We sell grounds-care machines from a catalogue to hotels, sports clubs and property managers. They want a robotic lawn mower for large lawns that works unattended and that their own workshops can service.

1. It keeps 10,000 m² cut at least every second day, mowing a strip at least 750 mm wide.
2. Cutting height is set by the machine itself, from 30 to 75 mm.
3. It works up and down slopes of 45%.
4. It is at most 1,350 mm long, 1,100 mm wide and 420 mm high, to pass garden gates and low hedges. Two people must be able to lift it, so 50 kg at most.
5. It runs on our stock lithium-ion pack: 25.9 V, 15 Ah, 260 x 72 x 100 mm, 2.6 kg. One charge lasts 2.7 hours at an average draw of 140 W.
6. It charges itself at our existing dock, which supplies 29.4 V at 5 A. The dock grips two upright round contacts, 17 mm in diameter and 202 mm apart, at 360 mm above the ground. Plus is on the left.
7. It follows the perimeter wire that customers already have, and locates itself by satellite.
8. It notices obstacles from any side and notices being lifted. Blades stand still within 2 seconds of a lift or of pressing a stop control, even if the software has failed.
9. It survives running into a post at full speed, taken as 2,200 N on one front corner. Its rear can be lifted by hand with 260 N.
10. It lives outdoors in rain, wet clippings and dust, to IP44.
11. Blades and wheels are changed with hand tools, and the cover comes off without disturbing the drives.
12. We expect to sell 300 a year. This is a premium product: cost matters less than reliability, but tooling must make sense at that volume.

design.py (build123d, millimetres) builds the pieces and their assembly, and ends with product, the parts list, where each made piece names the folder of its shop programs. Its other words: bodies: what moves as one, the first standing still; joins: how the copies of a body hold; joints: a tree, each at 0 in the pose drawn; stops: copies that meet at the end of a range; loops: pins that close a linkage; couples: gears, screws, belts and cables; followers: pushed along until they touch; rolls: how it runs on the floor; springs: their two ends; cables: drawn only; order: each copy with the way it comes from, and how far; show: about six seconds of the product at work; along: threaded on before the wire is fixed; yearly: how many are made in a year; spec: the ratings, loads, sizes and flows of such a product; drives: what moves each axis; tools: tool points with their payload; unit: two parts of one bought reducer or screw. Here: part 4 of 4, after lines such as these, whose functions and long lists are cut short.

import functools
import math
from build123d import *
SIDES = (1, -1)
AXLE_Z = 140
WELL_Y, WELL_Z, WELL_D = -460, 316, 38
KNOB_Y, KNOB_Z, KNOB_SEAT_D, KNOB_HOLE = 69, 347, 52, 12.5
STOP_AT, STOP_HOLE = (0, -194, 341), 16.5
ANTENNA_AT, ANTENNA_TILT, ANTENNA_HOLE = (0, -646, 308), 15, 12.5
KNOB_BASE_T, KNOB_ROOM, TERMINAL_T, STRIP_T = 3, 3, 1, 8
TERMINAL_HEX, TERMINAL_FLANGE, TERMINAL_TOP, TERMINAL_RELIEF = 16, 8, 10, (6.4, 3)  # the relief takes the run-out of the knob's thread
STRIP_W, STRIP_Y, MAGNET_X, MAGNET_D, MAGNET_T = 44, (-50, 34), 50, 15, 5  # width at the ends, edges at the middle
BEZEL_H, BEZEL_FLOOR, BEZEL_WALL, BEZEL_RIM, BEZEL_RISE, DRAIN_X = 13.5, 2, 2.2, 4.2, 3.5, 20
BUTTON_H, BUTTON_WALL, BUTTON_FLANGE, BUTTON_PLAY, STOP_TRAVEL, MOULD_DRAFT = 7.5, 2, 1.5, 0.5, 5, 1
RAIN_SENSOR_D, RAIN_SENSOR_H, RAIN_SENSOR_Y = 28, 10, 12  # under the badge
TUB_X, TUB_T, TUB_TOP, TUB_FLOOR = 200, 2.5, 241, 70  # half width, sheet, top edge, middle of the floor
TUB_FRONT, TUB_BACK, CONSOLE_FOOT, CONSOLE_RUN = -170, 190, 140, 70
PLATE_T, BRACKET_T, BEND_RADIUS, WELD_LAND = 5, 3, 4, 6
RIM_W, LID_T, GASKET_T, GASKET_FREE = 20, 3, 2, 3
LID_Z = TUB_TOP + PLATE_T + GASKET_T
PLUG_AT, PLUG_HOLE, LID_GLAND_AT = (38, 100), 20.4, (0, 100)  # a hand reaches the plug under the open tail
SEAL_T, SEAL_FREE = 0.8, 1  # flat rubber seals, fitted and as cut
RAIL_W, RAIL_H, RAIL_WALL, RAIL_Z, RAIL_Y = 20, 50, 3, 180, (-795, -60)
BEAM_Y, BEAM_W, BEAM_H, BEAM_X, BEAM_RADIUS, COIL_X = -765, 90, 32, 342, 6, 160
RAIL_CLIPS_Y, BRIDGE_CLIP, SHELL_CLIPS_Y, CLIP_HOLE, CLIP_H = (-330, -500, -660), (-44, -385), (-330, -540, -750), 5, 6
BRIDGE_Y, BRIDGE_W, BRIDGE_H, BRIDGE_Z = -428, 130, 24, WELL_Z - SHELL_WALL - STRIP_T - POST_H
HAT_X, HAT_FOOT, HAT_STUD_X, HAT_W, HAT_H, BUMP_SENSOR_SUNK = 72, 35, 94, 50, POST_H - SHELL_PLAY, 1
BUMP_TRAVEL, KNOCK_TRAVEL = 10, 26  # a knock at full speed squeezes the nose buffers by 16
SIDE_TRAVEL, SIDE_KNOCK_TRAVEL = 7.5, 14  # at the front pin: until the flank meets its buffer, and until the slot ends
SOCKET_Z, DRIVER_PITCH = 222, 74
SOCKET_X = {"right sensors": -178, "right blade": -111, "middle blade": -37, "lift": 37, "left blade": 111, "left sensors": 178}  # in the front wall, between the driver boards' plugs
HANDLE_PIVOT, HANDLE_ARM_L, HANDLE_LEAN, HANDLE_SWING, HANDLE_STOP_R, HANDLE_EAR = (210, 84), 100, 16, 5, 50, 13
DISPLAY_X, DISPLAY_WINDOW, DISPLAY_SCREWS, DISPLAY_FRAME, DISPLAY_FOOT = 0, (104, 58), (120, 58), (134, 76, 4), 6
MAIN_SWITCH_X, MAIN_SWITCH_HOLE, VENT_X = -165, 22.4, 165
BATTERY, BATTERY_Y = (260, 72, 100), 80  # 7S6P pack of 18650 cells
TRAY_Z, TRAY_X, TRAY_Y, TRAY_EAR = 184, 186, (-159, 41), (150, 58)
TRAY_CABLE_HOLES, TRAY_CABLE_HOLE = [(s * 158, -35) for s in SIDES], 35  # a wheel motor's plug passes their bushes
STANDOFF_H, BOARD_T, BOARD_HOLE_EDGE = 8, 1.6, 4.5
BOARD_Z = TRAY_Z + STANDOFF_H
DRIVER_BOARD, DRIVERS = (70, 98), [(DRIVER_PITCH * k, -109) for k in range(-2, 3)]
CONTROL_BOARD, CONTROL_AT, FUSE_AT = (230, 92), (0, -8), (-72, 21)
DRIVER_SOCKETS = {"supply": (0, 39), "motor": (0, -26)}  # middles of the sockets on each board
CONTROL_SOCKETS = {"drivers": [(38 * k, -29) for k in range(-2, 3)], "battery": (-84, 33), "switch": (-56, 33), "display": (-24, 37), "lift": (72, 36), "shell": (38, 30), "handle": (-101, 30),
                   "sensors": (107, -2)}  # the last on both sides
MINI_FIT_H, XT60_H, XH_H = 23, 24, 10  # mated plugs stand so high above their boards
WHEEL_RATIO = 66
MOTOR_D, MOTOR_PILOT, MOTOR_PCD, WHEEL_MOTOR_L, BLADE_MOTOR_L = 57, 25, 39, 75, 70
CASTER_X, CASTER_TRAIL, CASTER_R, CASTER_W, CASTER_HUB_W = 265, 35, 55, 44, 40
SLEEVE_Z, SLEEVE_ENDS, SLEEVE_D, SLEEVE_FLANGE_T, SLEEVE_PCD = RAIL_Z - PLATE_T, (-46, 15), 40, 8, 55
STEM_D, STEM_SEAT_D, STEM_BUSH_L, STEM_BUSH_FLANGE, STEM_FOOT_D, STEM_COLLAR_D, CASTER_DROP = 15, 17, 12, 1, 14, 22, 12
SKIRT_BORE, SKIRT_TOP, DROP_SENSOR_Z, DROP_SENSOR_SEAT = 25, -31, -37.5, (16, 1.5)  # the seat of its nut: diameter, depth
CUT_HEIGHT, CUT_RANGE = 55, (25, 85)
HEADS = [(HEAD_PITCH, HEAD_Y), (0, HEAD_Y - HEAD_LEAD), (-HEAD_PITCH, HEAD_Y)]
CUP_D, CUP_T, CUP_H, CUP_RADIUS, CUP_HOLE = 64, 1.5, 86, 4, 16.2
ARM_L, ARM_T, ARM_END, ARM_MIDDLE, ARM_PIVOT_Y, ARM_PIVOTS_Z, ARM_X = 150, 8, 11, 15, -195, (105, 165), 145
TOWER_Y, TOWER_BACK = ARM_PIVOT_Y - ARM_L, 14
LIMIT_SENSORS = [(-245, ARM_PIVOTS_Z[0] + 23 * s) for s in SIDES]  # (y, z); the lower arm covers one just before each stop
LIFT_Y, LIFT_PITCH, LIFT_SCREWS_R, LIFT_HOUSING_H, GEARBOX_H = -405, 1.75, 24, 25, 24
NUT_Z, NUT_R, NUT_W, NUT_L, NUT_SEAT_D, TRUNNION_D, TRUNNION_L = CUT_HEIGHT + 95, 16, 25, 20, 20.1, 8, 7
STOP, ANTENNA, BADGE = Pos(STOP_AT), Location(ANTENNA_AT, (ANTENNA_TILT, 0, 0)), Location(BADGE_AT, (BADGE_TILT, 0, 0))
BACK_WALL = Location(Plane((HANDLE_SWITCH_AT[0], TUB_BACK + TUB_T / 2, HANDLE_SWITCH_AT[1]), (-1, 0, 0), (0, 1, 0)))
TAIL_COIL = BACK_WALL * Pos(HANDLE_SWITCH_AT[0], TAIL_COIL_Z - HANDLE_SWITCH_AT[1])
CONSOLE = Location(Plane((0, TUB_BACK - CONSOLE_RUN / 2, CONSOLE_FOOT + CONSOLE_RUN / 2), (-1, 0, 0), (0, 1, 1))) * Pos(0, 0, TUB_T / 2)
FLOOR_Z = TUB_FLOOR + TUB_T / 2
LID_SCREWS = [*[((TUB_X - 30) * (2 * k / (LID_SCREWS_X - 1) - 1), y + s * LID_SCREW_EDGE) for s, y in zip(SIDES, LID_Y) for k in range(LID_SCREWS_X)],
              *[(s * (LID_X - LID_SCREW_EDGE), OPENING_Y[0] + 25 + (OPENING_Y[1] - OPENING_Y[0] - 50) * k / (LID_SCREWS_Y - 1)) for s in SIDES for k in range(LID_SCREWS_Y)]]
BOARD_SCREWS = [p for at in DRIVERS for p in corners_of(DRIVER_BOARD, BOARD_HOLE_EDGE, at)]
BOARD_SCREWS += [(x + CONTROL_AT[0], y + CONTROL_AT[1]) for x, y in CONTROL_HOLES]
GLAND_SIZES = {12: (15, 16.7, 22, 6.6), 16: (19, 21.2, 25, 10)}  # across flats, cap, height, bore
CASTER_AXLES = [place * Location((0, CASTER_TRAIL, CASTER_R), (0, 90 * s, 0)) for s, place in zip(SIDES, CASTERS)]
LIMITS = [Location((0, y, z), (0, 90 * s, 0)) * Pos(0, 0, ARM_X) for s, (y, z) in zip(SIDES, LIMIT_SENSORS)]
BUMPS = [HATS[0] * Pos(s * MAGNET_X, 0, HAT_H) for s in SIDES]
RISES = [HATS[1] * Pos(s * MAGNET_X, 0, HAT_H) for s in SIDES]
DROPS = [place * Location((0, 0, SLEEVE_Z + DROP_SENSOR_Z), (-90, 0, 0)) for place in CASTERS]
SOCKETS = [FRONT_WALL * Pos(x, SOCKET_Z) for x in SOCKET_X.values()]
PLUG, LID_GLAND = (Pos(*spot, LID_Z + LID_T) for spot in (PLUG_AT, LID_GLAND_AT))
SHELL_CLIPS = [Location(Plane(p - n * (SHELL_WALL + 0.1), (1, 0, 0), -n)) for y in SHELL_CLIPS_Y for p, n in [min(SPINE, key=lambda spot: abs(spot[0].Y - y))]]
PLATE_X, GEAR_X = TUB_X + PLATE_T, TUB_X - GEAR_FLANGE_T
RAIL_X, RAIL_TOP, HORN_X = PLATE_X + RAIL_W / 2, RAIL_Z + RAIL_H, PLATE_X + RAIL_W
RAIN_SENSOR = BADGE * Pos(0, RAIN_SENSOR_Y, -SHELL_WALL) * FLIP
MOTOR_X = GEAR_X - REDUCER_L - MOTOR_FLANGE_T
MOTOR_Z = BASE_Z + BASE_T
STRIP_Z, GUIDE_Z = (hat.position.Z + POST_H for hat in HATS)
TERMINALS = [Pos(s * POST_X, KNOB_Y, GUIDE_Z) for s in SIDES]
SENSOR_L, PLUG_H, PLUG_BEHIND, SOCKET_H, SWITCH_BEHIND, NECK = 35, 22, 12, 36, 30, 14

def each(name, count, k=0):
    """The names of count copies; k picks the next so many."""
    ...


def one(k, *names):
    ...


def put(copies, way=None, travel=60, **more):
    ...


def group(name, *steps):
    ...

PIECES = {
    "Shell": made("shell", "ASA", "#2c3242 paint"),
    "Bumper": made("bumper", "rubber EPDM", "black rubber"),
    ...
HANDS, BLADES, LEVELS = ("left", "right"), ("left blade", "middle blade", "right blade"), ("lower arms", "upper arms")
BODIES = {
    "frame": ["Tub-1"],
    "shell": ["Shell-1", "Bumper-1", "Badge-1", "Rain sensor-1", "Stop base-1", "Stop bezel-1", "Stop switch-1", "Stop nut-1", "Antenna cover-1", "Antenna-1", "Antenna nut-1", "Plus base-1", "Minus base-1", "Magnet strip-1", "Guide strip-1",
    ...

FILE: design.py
def pairs(names, others, how):
    return [[a, b, how] for a, b in zip(names, others * len(names) if len(others) == 1 else others)]


def twice(names):
    return [name for name in names for _ in range(2)]


JOINS = [  # welds are TIG
    *[join for name in ("Side plate", "Arm bracket") for join in pairs(each(name, 2), ["Tub-1"], "weld")], *pairs(["Tub-1", *each("Side plate", 2)], ["Tub rim-1"], "weld"),
    *pairs(each("Rail", 2), each("Side plate", 2), "weld"), *pairs(each("Rail", 2), ["Front beam-1"], "weld"), *pairs(each("Rail", 2), ["Bridge-1"], "weld"),
    *[join for name in ("Rail", "Horn pad") for join in pairs(each("Horn", 2), each(name, 2), "weld")], *pairs(each("Horn", 2) + each("Side pad", 2), ["Front beam-1"], "weld"),
    *pairs(each("Handle arm", 2), ["Handle-1"], "weld"), ["Handle paddle-1", "Handle arm-2", "weld"], ["Cross spar-1", "Carrier-1", "weld"],
    *[join for base in ("Carrier-1", "Cross spar-1") for join in pairs(["Nose spar-1", *each("Tower", 2), *each("Cheek", 2)], [base], "weld")],
    *pairs(each("Arm", 4), twice(each("Torsion tube", 2)), "weld"), *pairs(each("Caster stem", 2), each("Caster fork", 2), "weld"),
    *pairs(each("Display nut", 4) + each("Strap stud", 2) + each("Pillar stud", 4), ["Tub-1"], "press"), *pairs(each("Lift motor nut", 4) + each("Bracket stud", 2) + each("Post stud", 2), ["Bridge-1"], "press"),
    *pairs(each("Shell pin nut", 2), each("Post bracket", 2), "press"), *pairs(each("Well nut", 2), ["Magnet strip-1"], "press"), *pairs(each("Handle bush", 2), each("Handle arm", 2), "press"),
    *pairs(each("Bracket stud", 2, 1) + each("Post stud", 2, 1), ["Lid-1"], "press"), *pairs(each("Standoff", len(BOARD_SCREWS)), ["Tray-1"], "press"), *pairs(each("Bush", 8), each("Arm", 4) * 2, "press"),
    *[join for ring_name, seat_name in (("Wheel bearing inner", "Wheel shaft"), ("Wheel bearing outer", "Bearing housing"), ("Stem bush", "Caster sleeve"), ("Caster bearing outer", "Caster wheel"))
      for join in pairs(each(ring_name, 4), twice(each(seat_name, 2)), "press")],
    ["Lift bearing inner-1", "Lift screw-1", "press"], ["Lift bearing outer-1", "Lift housing-1", "press"], *pairs(each("Sun pinion", 2), each("Wheel rotor", 2), "glue"),
    *pairs(each("Wheel seal", 2), each("Bearing housing", 2), "press"), *pairs(each("Spindle seal", 3), each("Motor base", 3), "press"), *pairs(each("Tyre", 2), each("Rim", 2), "press"), *pairs(each("Rim", 2), each("Rim insert", 2), "overmould"),
    *pairs(each("Cable bush", 2), ["Tray-1"], "snap"), *[[clip, f"Rail-{k + 1}", "snap"] for k in range(2) for clip in each("Rail clip", len(RAIL_CLIPS_Y), k)], ["Bridge clip-1", "Bridge-1", "snap"],
    *pairs(["Bumper-1", "Badge-1", "Rain sensor-1", *each("Shell clip", len(SHELL_CLIPS))], ["Shell-1"], "glue"), ["Antenna cover-1", "Antenna-1", "glue"], ["Stop bezel-1", "Stop base-1", "glue"], ["Stop button-1", "Stop plunger-1", "rests"],
    *pairs(each("Battery pad", 2), ["Battery strap-1"], "glue"), *pairs(each("Magnet", 2), ["Magnet strip-1"], "glue"), *pairs(each("Terminal bush", 2) + each("Knob pad", 2) + each("Rise target", 2), ["Guide strip-1"], "glue"), ["Lift sheath-1", "Lift nut-1", "glue"],
]

X, Y, Z = [1, 0, 0], [0, 1, 0], [0, 0, 1]
LIFT_RANGE = [h - CUT_HEIGHT for h in CUT_RANGE]
BUMP_SWING = round(math.degrees(SIDE_TRAVEL / (KNOB_Y - WELL_Y)), 2)  # a knock from the side swings the shell about its rear pin
ARM_SWING = math.ceil(math.degrees(math.asin(LIFT_RANGE[1] / ARM_L)))


def hinge(name, on, place, axis, moves=None, **more):
    return {"name": name, "type": "hinge", "on": on, "moves": moves or name, "at": list(place), "axis": axis, **more}


JOINTS = [
    *[hinge(f"{hand} wheel", "frame", (s * (PLATE_X + 23), 0, AXLE_Z), X) for s, hand in zip(SIDES, HANDS)],
    *[hinge(f"{hand} rotor", "frame", (s * (MOTOR_X - 35), 0, AXLE_Z), X) for s, hand in zip(SIDES, HANDS)],
    *[{"name": f"{hand} swivel", "type": "turn-slide", "on": "frame", "moves": f"{hand} fork", "at": [s * CASTER_X, BEAM_Y, SLEEVE_Z - 8], "axis": Z,
       "range": {"slide": [-CASTER_DROP, 0]}, "holds_by": "load"} for s, hand in zip(SIDES, HANDS)],
    hinge("handle", "frame", (0, *HANDLE_PIVOT), X, range=[0, HANDLE_SWING], holds_by="hand"),
    {"name": "handle plunger", "type": "slide", "on": "frame", "moves": "handle plunger", "at": list(BACK_WALL.position), "axis": Y, "range": [-STOP_TRAVEL, 0.5]},
    *[hinge(f"{hand} caster", f"{hand} fork", place.position, X) for place, hand in zip(CASTER_AXLES, HANDS)],
    {"name": "cutting height", "type": "slide", "on": "frame", "moves": "lift nut", "at": [0, LIFT_Y, NUT_Z], "axis": Z, "range": LIFT_RANGE},
    hinge("lift screw", "frame", (0, LIFT_Y, BRIDGE_Z + 4), Z),
    *[hinge(name, "frame", (0, ARM_PIVOT_Y, z), X, range=[-ARM_SWING, ARM_SWING]) for name, z in zip(LEVELS, ARM_PIVOTS_Z)],
    hinge("carrier", "lower arms", (0, TOWER_Y, ARM_PIVOTS_Z[0]), X, range=[-ARM_SWING, ARM_SWING]),
    *[hinge(name, "carrier", (x, y, CUT_HEIGHT + MOTOR_Z), Z) for name, (x, y) in zip(BLADES, HEADS)],
    # The rubber posts centre the shell; it also sinks and rises on them between its stops, and a hard knock drives it on into the buffers
    {"name": "bump", "type": "turn-slide", "on": "frame", "moves": "shell", "at": [0, KNOB_Y, GUIDE_Z + STRIP_T / 2], "axis": Y, "about": Z,
     "range": {"slide": [-BUMP_TRAVEL, BUMP_TRAVEL], "turn": [-BUMP_SWING, BUMP_SWING]}},
    # The plunger's spring holds the loose button under the bezel's lip, and the button rocks as well as slides
    {"name": "stop", "type": "slide", "on": "shell", "moves": "stop button", "at": list(STOP_AT), "axis": Z, "range": [-STOP_TRAVEL, 0], "holds_by": ["Stop switch-1", "Stop plunger-1"]},
]

# ---- Cables
RISE, FALL, AHEAD, AFT = Z, [0, 0, -1], [0, -1, 0], Y
TOP, LOOM_Z = BOARD_Z + BOARD_T, 235
WALL_Y = TUB_FRONT - TUB_T / 2 - SEAL_T  # where the bulkhead sockets bear


def outward(s):
    return [s, 0, 0]


def on_control(name, s=1):
    x, y = CONTROL_SOCKETS[name] if isinstance(name, str) else CONTROL_SOCKETS["drivers"][name]
    return s * x + CONTROL_AT[0], y + CONTROL_AT[1]


def on_driver(k, name):
    return DRIVERS[k][0] + DRIVER_SOCKETS[name][0], DRIVERS[k][1] + DRIVER_SOCKETS[name][1]


def cable(d, *points, finish="black rubber"):
    """points: (place, direction) on the frame, or (body, place, direction)."""
    return {"d": d, "finish": finish, "through": [[p[0] if len(p) > 2 else "frame", list(p[-2]), list(p[-1])] for p in points]}


def out_of(spot, high, aside=0):
    """Straight up from a socket on a board, through its mated plug."""
    return [((spot[0] + aside, spot[1], z), RISE) for z in (TOP, TOP + high)]


def into(spot, high, aside=0):
    return [(place, FALL) for place, _ in out_of(spot, high, aside)[::-1]]


def behind_wall(name):
    return (SOCKET_X[name], WALL_Y + PLUG_BEHIND, SOCKET_Z), AHEAD


def before_wall(name):
    return (SOCKET_X[name], WALL_Y - SOCKET_H, SOCKET_Z), AHEAD


def into_cup(k, way):
    (x, y), top = HEADS[k], CUT_HEIGHT + MOTOR_Z + CUP_H + SEAL_T + GLAND_SIZES[16][2]
    return [("carrier", (x - 36 * way[0], y - 36 * way[1], top + 36), way), ("carrier", (x, y, top), FALL), ("carrier", (x, y, CUT_HEIGHT + MOTOR_Z + BLADE_MOTOR_L), FALL)]


def from_lid(fitting, way):
    x, y, z = fitting.position + Vector(0, 0, SEAL_T + PLUG_H)
    return [((x, y, z), RISE), ((x + 22 * way[0], y + 22 * way[1], z + 22), way)]

def along_rail(s, aside):
    """One of two leads that lie side by side in a rail's clips."""
    return [((s * (192 + aside), -262, RAIL_TOP + 6), (0.45 * s, -1, 0.15)), *[((s * (RAIL_X + aside), y, RAIL_TOP + CLIP_H), AHEAD) for y in RAIL_CLIPS_Y]]


def under_spine(s, clips):
    """One of two leads that lie side by side in these clips."""
    return [("shell", (clip * Pos(1.5 * s, 0, CLIP_H)).position, Plane(clip).y_dir) for clip in clips]


def lug(k):
    """The end of the barrel of a knob's ring terminal."""
    return TERMINALS[k].position + Vector(0, 22, -TERMINAL_FLANGE - TERMINAL_T - 1.3)


# Rails: battery 25.9 V (29.4 V on charge), 6 A mean, held to 30 A by the controller, by fuse F1 and the main switch; behind relay K1 the five driver boards and the lift's bridge.
#   A resettable fuse of 0.5 A feeds limit, drop, rise and rain sensors and the stop switch. That lies in the coil of K1, in the drivers' precharge and in the RUN line; its second contact tells the processor, which waits for a restart.
#   5 V 1 A feeds display and bump sensors, 4 V 2 A the modem, and 3.3 V 0.5 A processor, inertial unit and satellite receiver, which feeds the antenna's amplifier through its coaxial lead.
# Wheel motors (8 A, 16 A peak) and blade motors (7 A, 16 A peak): each has a driver board, on a lead that is wired pin for pin, and one cable of 3 x 1 mm2 with six cores for Hall sensors and thermistor.
# Brakes: a relay on each driver board shorts the three windings whenever RUN is dead (stop button, main switch, battery cut-out, and for the blades also a lift or a swung handle). That needs no power, stops a blade within 2 s, and holds the mower to a creep on a bank.
# Lift motor (1 A) and its encoder: the bridge on the control board. Limit sensor, drop sensor, bump sensor and wire coil of each side: one socket on the control board. Handle switch and tail coil: a socket of their own.
#   Each drop sensor, each rise sensor and one contact of the handle switch opens the blade drivers' RUN line directly, without the processor. A self-holding relay on the control board then keeps it open until the processor sends a fresh pulse.
#   The processor also brakes the blades when a caster drops, the shell rises, the handle swings or both wheels lose their load, and stops the wheels when their current jumps in a turn, or when the handle swings in reverse, which it takes at a third of full speed.
# Charging knobs (29.4 V 5 A, through two transistor switches of 5 milliohm on the control board, which open when the charging current stops, so that the knobs are dead off the dock): by the gland in the lid to the battery's side of the main switch, which so isolates a docked mower too.
# Rise sensors: by the same gland.
# Stop switch, rain sensor and antenna: by the service plug, which frees the shell. Both leads under the lid have a loop that lets it be laid aside.
# Each lead ends in a keyed plug that isn't drawn on the boards; loose cores inside the tub, and the antenna's three coaxial leads, are drawn as one
CABLES = [
    *[cable(4, ((aside - 122, BATTERY_Y - 27, FLOOR_Z + BATTERY[2]), RISE), ((aside - 122, BATTERY_Y - 27, TOP + 18), RISE), ((aside - 103, 39, LOOM_Z + 3), (0.8, -0.6, 0)), *into(on_control("battery"), XT60_H, aside), finish=colour)
      for aside, colour in ((3.6, "red rubber"), (-3.6, "black rubber"))],
    *[cable(4, ((CONSOLE * Pos(MAIN_SWITCH_X - aside, 0, SEAL_T - SWITCH_BEHIND)).position, (0, -1, -1)), ((aside - MAIN_SWITCH_X, 112, 146), AHEAD), ((aside - MAIN_SWITCH_X, 84, 174), RISE), ((125, 70 - aside, 228), (-1, -0.2, 0.2)),
            ((0, 52 - aside, 240), (-1, -0.2, 0)), ((aside - 36, 34 - aside, 238), (-1, -0.45, 0)), *into(on_control("switch"), XT60_H, aside), finish="red rubber") for aside in (3.6, -3.6)],
    cable(3, ((CONSOLE * Pos(0, DISPLAY_WINDOW[1] / 2 - 0.5, -8)).position, (0, -1, 1)), ((0, 112, 198), (0, -1, 0)), ((-20, 46, 218), (-0.2, -1, 0)), *into(on_control("display"), XH_H), finish="grey rubber"),
    cable(3, ((BACK_WALL * Pos(0, 0, SEAL_T - SWITCH_BEHIND)).position, AHEAD), ((-168, 118, 150), (0, -0.6, 0.8)), ((-155, 80, 205), (0.4, -0.7, 0.6)), ((-114, 32, 218), (0.8, -0.6, -0.2)), *into(on_control("handle"), XH_H), finish="grey rubber"),
    cable(3, ((TAIL_COIL * Pos(0, 0, SEAL_T - NECK)).position, AHEAD), ((-50, 150, 120), (-1, -0.2, 0.4)), ((-96, 128, 165), (-0.1, -0.3, 1)), ((-98, 92, 200), (0, -1, 0.3)), ((-100, 42, 218), AHEAD), *into(on_control("handle"), XH_H), finish="grey rubber"),
    cable(5, *out_of(on_control("shell"), MINI_FIT_H), ((58, 26, LOOM_Z + 1), (1, 0.2, 0)), ((112, 70, 204), (0.1, 1, -0.3)), ((72, 104, 196), (-1, 0, 0)), ((*PLUG_AT, 230), RISE), ((*PLUG_AT, LID_Z + LID_T + SEAL_T - PLUG_BEHIND), RISE)),
    cable(6, *out_of(on_control("shell"), MINI_FIT_H), ((17, 26, LOOM_Z + 3), (-1, 0.2, 0)), ((-76, 72, 204), (-0.1, 1, -0.3)), ((-40, 104, 196), (1, 0, 0)), ((*LID_GLAND_AT, 232), RISE), ((*LID_GLAND_AT, LID_Z + LID_T + SEAL_T + PLUG_H), RISE)),
    *[cable(5, *out_of(a, MINI_FIT_H), (((a[0] + b[0]) / 2, (a[1] + b[1]) / 2, LOOM_Z + 3 * abs(k - 2) - 1.5), (b[0] - a[0], b[1] - a[1], 0)), *into(b, MINI_FIT_H), finish="red rubber")
      for k in range(5) for a, b in [(on_control(k), on_driver(k, "supply"))]],
    *[cable(8, *out_of(on_driver(2 + 2 * s, "motor"), MINI_FIT_H), ((s * 154, -109, LOOM_Z + 7), (0.22 * s, 1, 0)), ((s * 161, -61, LOOM_Z + 7), (-0.1 * s, 1, 0)), ((*TRAY_CABLE_HOLES[k], 216), FALL), ((*TRAY_CABLE_HOLES[k], TRAY_Z - 6), FALL),
            ((s * 138, -55, AXLE_Z + 10), (-s, -1, 0)), ((s * 76, -66, AXLE_Z), outward(-s)), ((s * 48, -38, AXLE_Z), AFT), ((s * 48, -MOTOR_D / 2, AXLE_Z), AFT)) for k, s in enumerate(SIDES)],
    *[cable(4, *out_of((x, y), MINI_FIT_H), ((x + 14 * s, y + 6, LOOM_Z - 3), (s, 0.3, 0)), ((x + 36 * s, y - 10, SOCKET_Z + 2), (0.15 * s, -1, -0.25)), behind_wall(name))
      for k, s, name in zip((3, 2, 1), (1, -1, -1), BLADES) for x, y in [on_driver(k, "motor")]],
    cable(4, *out_of(on_control("lift"), XH_H), ((68, 10, 220), (-0.2, -1, 0)), ((57, -37, 214), (-0.3, -1, 0)), ((37, -100, 220), AHEAD), behind_wall("lift"), finish="grey rubber"),
    *[cable(4, *out_of(on_control("sensors", s), XH_H), ((s * 125, -10, SOCKET_Z), outward(s)), ((s * 178, -60, SOCKET_Z), AHEAD), behind_wall(f"{hand} sensors"), finish="grey rubber") for s, hand in zip(SIDES, HANDS)],
    *[cable(8, before_wall(f"{hand} blade"), ((s * 135, -280, 252), (0.7 * s, -1, 0.5)), ((s * 205, -355, 272), (s, -1, 0)), *into_cup(1 - s, (0.6 * s, -0.8, 0))) for s, hand in zip(SIDES, HANDS)],
    cable(8, before_wall("middle blade"), ((-42, -330, BRIDGE_Z + CLIP_H), AHEAD), ((*BRIDGE_CLIP, BRIDGE_Z + CLIP_H), AHEAD), ((BRIDGE_CLIP[0], WELL_Y - 25, 236), AHEAD), *into_cup(1, (0.6, -0.8, 0))),
    cable(5, before_wall("lift"), ((16, LIFT_Y + 94, BRIDGE_Z + LIFT_HOUSING_H + 17), AHEAD)),
    *[lead for k, (s, hand) in enumerate(zip(SIDES, HANDS)) for plug in [before_wall(f"{hand} sensors")] for lead in (
        cable(4, plug, ((s * 188, -230, 200), (0.2 * s, -0.2, -1)), ((s * 198, LIMIT_SENSORS[k][0], LIMIT_SENSORS[k][1] + 18), FALL), ((LIMITS[k] * Pos(0, 0, SENSOR_L)).position, outward(-s))),
        cable(4, plug, ((s * 120, -305, 232), (-s, -1, 0.1)), ((s * 58, -400, 245), (-0.15 * s, -1, 0)), ((s * MAGNET_X, WELL_Y + 20, 247), AHEAD), ((BUMPS[k] * Pos(0, 0, -BUMP_SENSOR_SUNK - SENSOR_L)).position, RISE)),
        cable(4, plug, *along_rail(s, -2), ((s * 196, -704, RAIL_TOP + 5), (-0.6 * s, -1, -0.1)), ((s * 172, BEAM_Y + 20, 218), (-0.6 * s, -1, -0.7)), ((s * COIL_X, BEAM_Y, RAIL_Z - PLATE_T + NECK), FALL)),
        cable(4, plug, *along_rail(s, 2), ((s * 242, -688, 230), (s, -0.2, -0.5)), ((s * CASTER_X, -696, 160), FALL), ((DROPS[k] * Pos(0, 0, SKIRT_BORE / 2 + SENSOR_L)).position, AHEAD)))],
    *[cable(3, *from_lid(LID_GLAND, (0.8 * s, 0.6, 0)), ((s * 80, 126, 310), (s, -0.1, 0.3)), ("shell", lug(k) + Vector(0, 12, -1), (0.1 * s, -1, 0.1)), ("shell", lug(k), AHEAD), finish=colour)
      for k, (s, colour) in enumerate(zip(SIDES, ("red rubber", "black rubber")))],
    *[cable(3, *from_lid(LID_GLAND, AHEAD), ((s * 30, 30, 270), outward(s)), ((s * MAGNET_X, 50, 271), AFT), ((RISES[k] * Pos(0, 0, -SENSOR_L)).position, RISE), finish="grey rubber") for k, s in enumerate(SIDES)],
    cable(3, *from_lid(PLUG, AHEAD), ((PLUG_AT[0], -20, 290), AHEAD), ("shell", (30, STOP_AT[1], 322), AHEAD), *under_spine(1, SHELL_CLIPS[:2]), ("shell", (28, ANTENNA_AT[1], 294), (0, -1, -0.3)), *under_spine(1, SHELL_CLIPS[2:]),
          ("shell", (RAIN_SENSOR * Pos(0, -RAIN_SENSOR_D / 2, RAIN_SENSOR_H / 2)).position, -Plane(BADGE).y_dir)),
    cable(4, *from_lid(PLUG, AHEAD), ((PLUG_AT[0] - 5, -20, 280), AHEAD), ("shell", (0, STOP_AT[1] + 26, 287), AHEAD), ("shell", (0, STOP_AT[1], STOP_AT[2] + BEZEL_FLOOR - SWITCH_BEHIND), RISE)),
    cable(3, *from_lid(PLUG, AHEAD), ((PLUG_AT[0] - 5, -20, 290), AHEAD), ("shell", (25, STOP_AT[1], 322), AHEAD), *under_spine(-1, SHELL_CLIPS[:2]), ("shell", (0, -620, 282), AHEAD), ("shell", (ANTENNA * Pos(0, 0, -NECK)).position, Plane(ANTENNA).z_dir)),
]

# ---- Order of assembly
ORDER = [
    put("Tub-1"), put(each("Strap stud", 2) + each("Pillar stud", 4), FALL, 30), put(each("Display nut", 4), (0, -1, -1), 10),
    *[put(f"Side plate-{k + 1}", outward(s)) for k, s in enumerate(SIDES)], put("Tub rim-1", RISE), put(each("Arm bracket", 2), AHEAD),
    *[put(f"Rail-{k + 1}", outward(s)) for k, s in enumerate(SIDES)], put("Front beam-1", FALL), put(each("Horn", 2), RISE), put(each("Horn pad", 2), AHEAD, 20),
    *[put(f"Side pad-{k + 1}", outward(s), 20) for k, s in enumerate(SIDES)],
    group("bridge", put("Bridge-1"), put(each("Lift motor nut", 4) + each("Bracket stud", 2) + each("Post stud", 2), FALL, 40)), put("@bridge", RISE),
    put(each("Nose buffer", 2), AHEAD, 20), *[put(f"Side buffer-{k + 1}", outward(s), 20) for k, s in enumerate(SIDES)], put([*each("Rail clip", 2 * len(RAIL_CLIPS_Y)), "Bridge clip-1"], RISE, 20),
    *[put(each(name, len(SOCKETS)), AHEAD, 30) for name in ("Socket seal", "Bulkhead socket")], put(each("Socket nut", len(SOCKETS)), AFT, 20),
    put(["Display gasket-1", "Switch seal-1", "Vent seal-1"], (0, 1, 1), 20), put(["Display-1", "Main switch-1", "Vent-1"], (0, 1, 1), 40), put(each("Display screw", 4), (0, 1, 1), 20), put(["Switch nut-1", "Vent nut-1"], path=[[0, -24, -24], [0, -50, 0], [0, 0, 130]]),
    put(["Handle switch seal-1", "Tail coil seal-1"], AFT), put(["Handle switch-1", "Handle plunger-1", "Tail coil-1"], AFT, 80), put(["Handle switch nut-1", "Tail coil nut-1"], path=[[0, -90, 0], [0, 0, 150]]),
    group("handle", put("Handle-1"), *[put(f"Handle arm-{k + 1}", outward(s), 20) for k, s in enumerate(SIDES)], put("Handle paddle-1", X, 20)),
    group("bushed handle", put("@handle"), *[put(f"Handle bush-{k + 1}", outward(s), 20) for k, s in enumerate(SIDES)]), put("@bushed handle", AFT),
    *[step for i, s in enumerate(SIDES) for step in (put([f"Handle pin-{i + 1}", f"Handle pin-{i + 3}"], outward(-s), 30), put([f"Handle nut-{i + 1}", f"Handle nut-{i + 3}"], outward(s), 15))],
    put("Battery cradle-1", path=[[0, 0, 25], [0, -40, 0], [0, 0, 200]]),
    *[step for k, (s, hand) in enumerate(zip(SIDES, HANDS)) for step in (
        group(f"{hand} motor", put(one(k, "Wheel motor", "Wheel rotor")), put(f"Motor flange-{k + 1}", outward(s)), put(each("Wheel motor screw", 4, k), outward(s), 30), put(f"Sun pinion-{k + 1}", outward(s), 20)),
        group(f"{hand} gearmotor", put(one(k, "Reducer", "Planet carrier")), put(f"@{hand} motor", outward(-s)), put(each("Motor flange screw", 4, k), outward(-s), 100), put(f"Gear flange-{k + 1}", outward(s)), put(each("Reducer screw", 4, k), outward(s), 40)),
        put(f"@{hand} gearmotor", path=[[-24 * s, 0, 0], [0, 0, 200]]), put(each("Keeper screw", 2, k), outward(s), 30),
        group(f"{hand} shaft", put(f"Wheel shaft-{k + 1}"), *[put(one(2 * k + i, "Wheel bearing inner", "Wheel bearing outer"), outward(s * (2 * i - 1))) for i in range(2)]),
        group(f"{hand} hub", put(f"Bearing housing-{k + 1}"), put(f"@{hand} shaft", outward(-s), 90), put(f"Wheel seal-{k + 1}", outward(s), 40), put(f"Housing O-ring-{k + 1}", outward(-s), 20)),
        put(f"@{hand} hub", outward(s)), put(each("Housing screw seal", 4, k), outward(s), 90), put(each("Housing screw", 4, k), outward(s), 90),
        group(f"{hand} sleeve", put(f"Caster sleeve-{k + 1}"), *[put(f"Stem bush-{2 * k + i + 1}", way, 30) for i, way in enumerate((FALL, RISE))]),
        put(f"@{hand} sleeve", FALL), put(each("Sleeve screw", 4, k), RISE, 30), put(f"Drop sensor-{k + 1}", AFT, 40), put(f"Drop sensor nut-{k + 1}", AFT, 40),
        group(f"{hand} roller", put(f"Caster wheel-{k + 1}"), put(one(2 * k, "Caster bearing inner", "Caster bearing outer"), outward(-s), 20), put(f"Hub spacer-{k + 1}", outward(s), 40), put(one(2 * k + 1, "Caster bearing inner", "Caster bearing outer"), outward(s), 20),
              *[put(f"Axle spacer-{2 * k + i + 1}", outward(s * (2 * i - 1)), 10) for i in range(2)]),
        group(f"{hand} fork", put(f"Caster fork-{k + 1}"), put(f"Caster stem-{k + 1}", RISE, 20), put(f"@{hand} roller", FALL, 90), put(f"Caster axle-{k + 1}", outward(s), 120), put(f"Axle nut-{k + 1}", outward(-s), 20)),
        put(f"@{hand} fork", FALL, 100), put(f"Stem washer-{k + 1}", RISE, 20), put(f"Stem nut-{k + 1}", RISE, 20))],
    put(each("Wire coil", 2), FALL), put(each("Coil nut", 2), RISE, 20),
    group("lift spindle", put("Lift screw-1"), put(["Lift bearing inner-1", "Lift bearing outer-1"], FALL, 160), put("Lift housing-1", RISE)), put("@lift spindle", RISE, 160),
    put(["Lift motor-1", "Lift motor hub-1"], RISE), put(each("Lift motor screw", 4), RISE, 70), put("Screw cover-1", FALL, 130), put("Lift nut-1", FALL, 70),
    *[step for k, name in [*enumerate(LEVELS)][::-1] for step in (
        group(name, put(f"Torsion tube-{k + 1}"), *[put(f"Arm-{2 * k + i + 1}", outward(s), 20) for i, s in enumerate(SIDES)], *[put([f"Bush-{2 * k + i + 1}", f"Bush-{2 * k + i + 5}"], outward(s), 20) for i, s in enumerate(SIDES)]),
        put(f"@{name}", path=[[0, -12, 0], [0, 0, -200]]))],
    *[step for i, s in enumerate(SIDES) for step in (put([f"Pivot pin-{i + 1}", f"Pivot pin-{i + 3}"], outward(-s), 30), put([f"Pivot nut-{i + 1}", f"Pivot nut-{i + 3}"], outward(s), 15), put(f"Limit sensor-{i + 1}", outward(s), 20), put(f"Limit sensor nut-{i + 1}", outward(s), 35))],
    group("carrier", put("Carrier-1"), put("Cross spar-1", RISE), put(["Nose spar-1", *each("Tower", 2), *each("Cheek", 2)], RISE), *[step for k in range(3) for step in (
        group(f"cup {k + 1}", put(f"Motor cup-{k + 1}"), *[put(f"{name}-{k + 1}", RISE, 20) for name in ("Gland seal", "Gland")], put(f"Gland nut-{k + 1}", FALL, 100)),
        group(f"head {k + 1}", put(f"Motor base-{k + 1}"), put(one(k, "Blade motor", "Blade rotor"), RISE), put(each("Motor screw seal", 4, k), FALL), put(each("Blade motor screw", 4, k), FALL), put(f"Spindle seal-{k + 1}", FALL),
              put(f"Cup O-ring-{k + 1}", RISE, 90), put(f"@cup {k + 1}", RISE, 90), put(each("Cup screw", 4, k), RISE, 110)),
        put(f"@head {k + 1}", RISE), put(f"Guard-{k + 1}", FALL), put(each("Guard sleeve", 4, k), FALL, 40), put(each("Guard screw", 4, k), FALL, 40), put(f"Blade hub-{k + 1}", FALL, 40), put(f"End washer-{k + 1}", FALL, 20), put(f"End screw-{k + 1}", FALL, 20))]),
    put("@carrier", path=[[0, -24, 0], [0, 0, -220]]), put("End washer-4", FALL), put("End screw-4", FALL), put("Lift sheath-1", FALL, 100),
    *[step for i, s in enumerate(SIDES) for step in (put([f"Pivot pin-{i + 5}", f"Pivot pin-{i + 7}"], outward(-s), 30), put([f"Pivot nut-{i + 5}", f"Pivot nut-{i + 7}"], outward(s), 15))],
    put("Battery-1", RISE, 200), group("strap", put("Battery strap-1"), put(each("Battery pad", 2), FALL, 110)), put("@strap", RISE, 200), put(each("Strap nut", 2), RISE, 20),
    put(each("Tray pillar", 4), RISE, 200),
    group("tray", put("Tray-1"), put(each("Standoff", len(BOARD_SCREWS)), FALL, 20), put(each("Cable bush", 2), RISE, 20)), put("@tray", path=[[0, 0, 6], [0, 12, 0], [0, 0, 80]]), put(each("Pillar screw", 4), RISE, 70),
    put([*each("Driver board", 5), "Control board-1"], RISE, 70), put(each("Board screw", len(BOARD_SCREWS)), RISE, 70),
    group("lid", put("Lid-1"), put(each("Bracket stud", 2, 1) + each("Post stud", 2, 1), FALL, 30), put(["Plug seal-1", "Lid gland seal-1"], RISE, 20), put(["Service plug-1", "Lid gland-1"], RISE, 30), put(["Plug nut-1", "Lid gland nut-1"], FALL, 20)),
    put("Lid gasket-1", RISE), put(each("Lid spacer", len(LID_SCREWS)), RISE, 20), put("@lid", RISE, 150), put(each("Lid screw", len(LID_SCREWS)), RISE, 30),
    group("front bracket", put("Post bracket-1"), put("Shell pin nut-1", FALL, 80), put(each("Bump sensor", 2), FALL, 80), put(each("Bump sensor nut", 2), FALL, 80)),
    group("rear bracket", put("Post bracket-2"), put("Shell pin nut-2", FALL, 80), put(each("Rise sensor", 2), FALL, 80), put(each("Rise sensor nut", 2), FALL, 80)), put("@front bracket", RISE, 90), put("@rear bracket", RISE, 90), put(each("Bracket nut", 4), RISE, 20),
    put(each("Post foot", 4) + each("Post head", 4), RISE, 20),
    group("magnet strip", put("Magnet strip-1"), put(each("Well nut", 2), FALL, 10), put(each("Magnet", 2), RISE, 10)),
    group("guide strip", put("Guide strip-1"), put(each("Terminal bush", 2), FALL, 20), put(each("Ring terminal", 2), FALL, 10), put(each("Terminal screw", 2), FALL, 20), put(each("Knob pad", 2), RISE, 10), put(each("Rise target", 2), FALL, 10)),
    put("@magnet strip", RISE, 20), put("@guide strip", RISE, 30), put(each("Post screw", 4), RISE, 30), put(each("Shell pin", 2), RISE, 40),
    *[step for k, (s, hand) in enumerate(zip(SIDES, HANDS)) for step in (
        group(f"{hand} wheel", put(f"Rim insert-{k + 1}"), put(f"Rim-{k + 1}", outward(s), 40), put(f"Tyre-{k + 1}", outward(s), 80)), put(f"@{hand} wheel", outward(s)), put(f"Wheel washer-{k + 1}", outward(s), 90), put(f"Wheel screw-{k + 1}", outward(s), 100))],
    group("stop", put("Stop base-1"), put(["Stop switch-1", "Stop plunger-1"], RISE), put("Stop button-1", RISE, 20), put("Stop bezel-1", RISE, 20)),
    group("shell", put("Shell-1"), put("Bumper-1", AHEAD, 200), put("Badge-1", Plane(BADGE).z_dir, 20), put("Antenna-1", Plane(ANTENNA).z_dir, 30), put("Antenna nut-1", -Plane(ANTENNA).z_dir, 20), put("Antenna cover-1", Plane(ANTENNA).z_dir, 30),
          put("Rain sensor-1", -Plane(BADGE).z_dir, 20), put(each("Shell clip", len(SHELL_CLIPS)), FALL), put("@stop", RISE), put("Stop nut-1", FALL, 40)),
    put("@shell", RISE, 350), put(["Plus base-1", "Minus base-1", *each("Well cap", 2)], RISE, 20), put(each("Charging knob", 2) + each("Well screw", 2), RISE, 40),
    put(each("Blade", 3), FALL, 20), put(each("Blade screw", 12), FALL, 20),
]

WHEEL_RPM, BLADE_RPM = 4000 / WHEEL_RATIO, 3000
product = {
    "name": "Three-blade robotic lawn mower",
    "yearly": 300,
    "pieces": PIECES,
    "bodies": BODIES,
    "joins": JOINS,
    "joints": JOINTS,
    "stops": [{"joint": "cutting height", "at": LIFT_RANGE[0], "between": ["Lift nut-1", "End washer-4"]}, {"joint": "cutting height", "at": LIFT_RANGE[1], "between": ["Cheek-1", "Bridge-1"]},
              {"joint": "bump.slide", "at": BUMP_TRAVEL, "between": ["Shell-1", "Nose buffer-1"]}, {"joint": "bump.slide", "at": -BUMP_TRAVEL, "between": ["Magnet strip-1", "Shell pin-1"]},
              *[{"joint": "bump.turn", "at": -s * BUMP_SWING, "between": ["Shell-1", f"Side buffer-{k + 1}"]} for k, s in enumerate(SIDES)],
              *[{"joint": f"{hand} swivel.slide", "at": value, "between": [f"{name}-{k + 1}", f"Stem bush-{2 * k + i + 1}"]}
                for k, hand in enumerate(HANDS) for i, (value, name) in enumerate(((0, "Caster stem"), (-CASTER_DROP, "Stem washer")))],
              *[{"joint": "handle", "at": value, "between": ["Handle arm-1", "Handle pin-3"]} for value in (0, HANDLE_SWING)],
              {"joint": "stop", "at": -STOP_TRAVEL, "between": ["Stop button-1", "Stop base-1"]}, {"joint": "stop", "at": 0, "between": ["Stop button-1", "Stop bezel-1"]}],
    "loops": [{"between": ["upper arms", "carrier"], "at": [0, TOWER_Y, ARM_PIVOTS_Z[1]], "axis": X},
              # The carrier's weight keeps its hooks on the nut's trunnions; its riding up off them has no joint
              {"between": ["carrier", "lift nut"], "type": "slot", "at": [0, LIFT_Y, NUT_Z], "axis": X, "along": Y}],
    "followers": [{"joint": "handle plunger", "between": ["Handle plunger-1", "Handle paddle-1"], "toward": 1}],
    "springs": [{"copy": "Screw cover-1", "from": ["lift nut", [0, LIFT_Y, NUT_Z + NUT_L / 2]], "to": ["frame", [0, LIFT_Y, BRIDGE_Z - BRACKET_T]]}],
    "couples": [*[{"follows": f"{hand} rotor", "drive": f"{hand} wheel", "ratio": WHEEL_RATIO, "between": one(k, "Sun pinion", "Planet carrier"), "unit": True} for k, hand in enumerate(HANDS)],
                {"follows": "cutting height", "drive": "lift screw", "ratio": -LIFT_PITCH / 360, "between": ["Lift nut-1", "Lift screw-1"]}],
    # It climbs 45%; nose down the tyres carry half its weight, so it backs down anything over 35%
    "drives": [*[{"joint": f"{hand} wheel", "by": one(k, "Wheel motor", "Wheel rotor"), "rated": 17.8, "peak": 35, "speed": round(6 * WHEEL_RPM)} for k, hand in enumerate(HANDS)],
               *[{"joint": name, "by": one(k, "Blade motor", "Blade rotor"), "rated": 0.4, "peak": 0.9, "speed": 6 * BLADE_RPM} for k, name in enumerate(BLADES)],
               {"joint": "lift screw", "by": ["Lift motor-1", "Lift motor hub-1"], "rated": 1, "peak": 2, "speed": 600}],
    "tools": [{"on": f"Blade-{k + 1}", "at": [x, y, CUT_HEIGHT], "payload_kg": 0} for k, (x, y) in enumerate(HEADS)],
    "rolls": {"along": AHEAD, "wheels": [*[[f"{hand} wheel", f"Tyre-{k + 1}"] for k, hand in enumerate(HANDS)], *[[f"{hand} caster", f"Caster wheel-{k + 1}"] for k, hand in enumerate(HANDS)]]},
    "cables": CABLES,
    "order": ORDER,
    "show": [{"move": {"lift screw": -5400}, "seconds": 1},
             {"move": {"lift screw": 3240, **{name: -720 for name in BLADES}}, "seconds": 1},
             {"move": {"roll": 900, **{name: -3720 for name in BLADES}}, "seconds": 2.2, "steady": True},
             {"move": {"bump.slide": BUMP_TRAVEL, **{name: -4080 for name in BLADES}}, "seconds": 0.3},
             {"move": {"roll": 600, "bump.slide": 0, **{f"{hand} swivel.turn": 180 * s for s, hand in zip(SIDES, HANDS)}, **{name: -5400 for name in BLADES}}, "seconds": 1.2},
             {"move": {"handle": HANDLE_SWING, **{name: -5580 for name in BLADES}}, "seconds": 0.3},
             {"move": {"handle": 0, "stop": -STOP_TRAVEL}, "seconds": 0.5}],
    "spec": {"size": [970, 1200, 370], "grams": 40000, "volts": 25.9, "watts": 140, "run_hours": 2.7, "ip": 44,
             "loads": [{"on": "Handle-1", "newtons": 260, "way": RISE}, {"on": "Horn pad-1", "newtons": 2200, "way": AFT}]},  # the rear lifted; a knock at full speed on one lobe
}
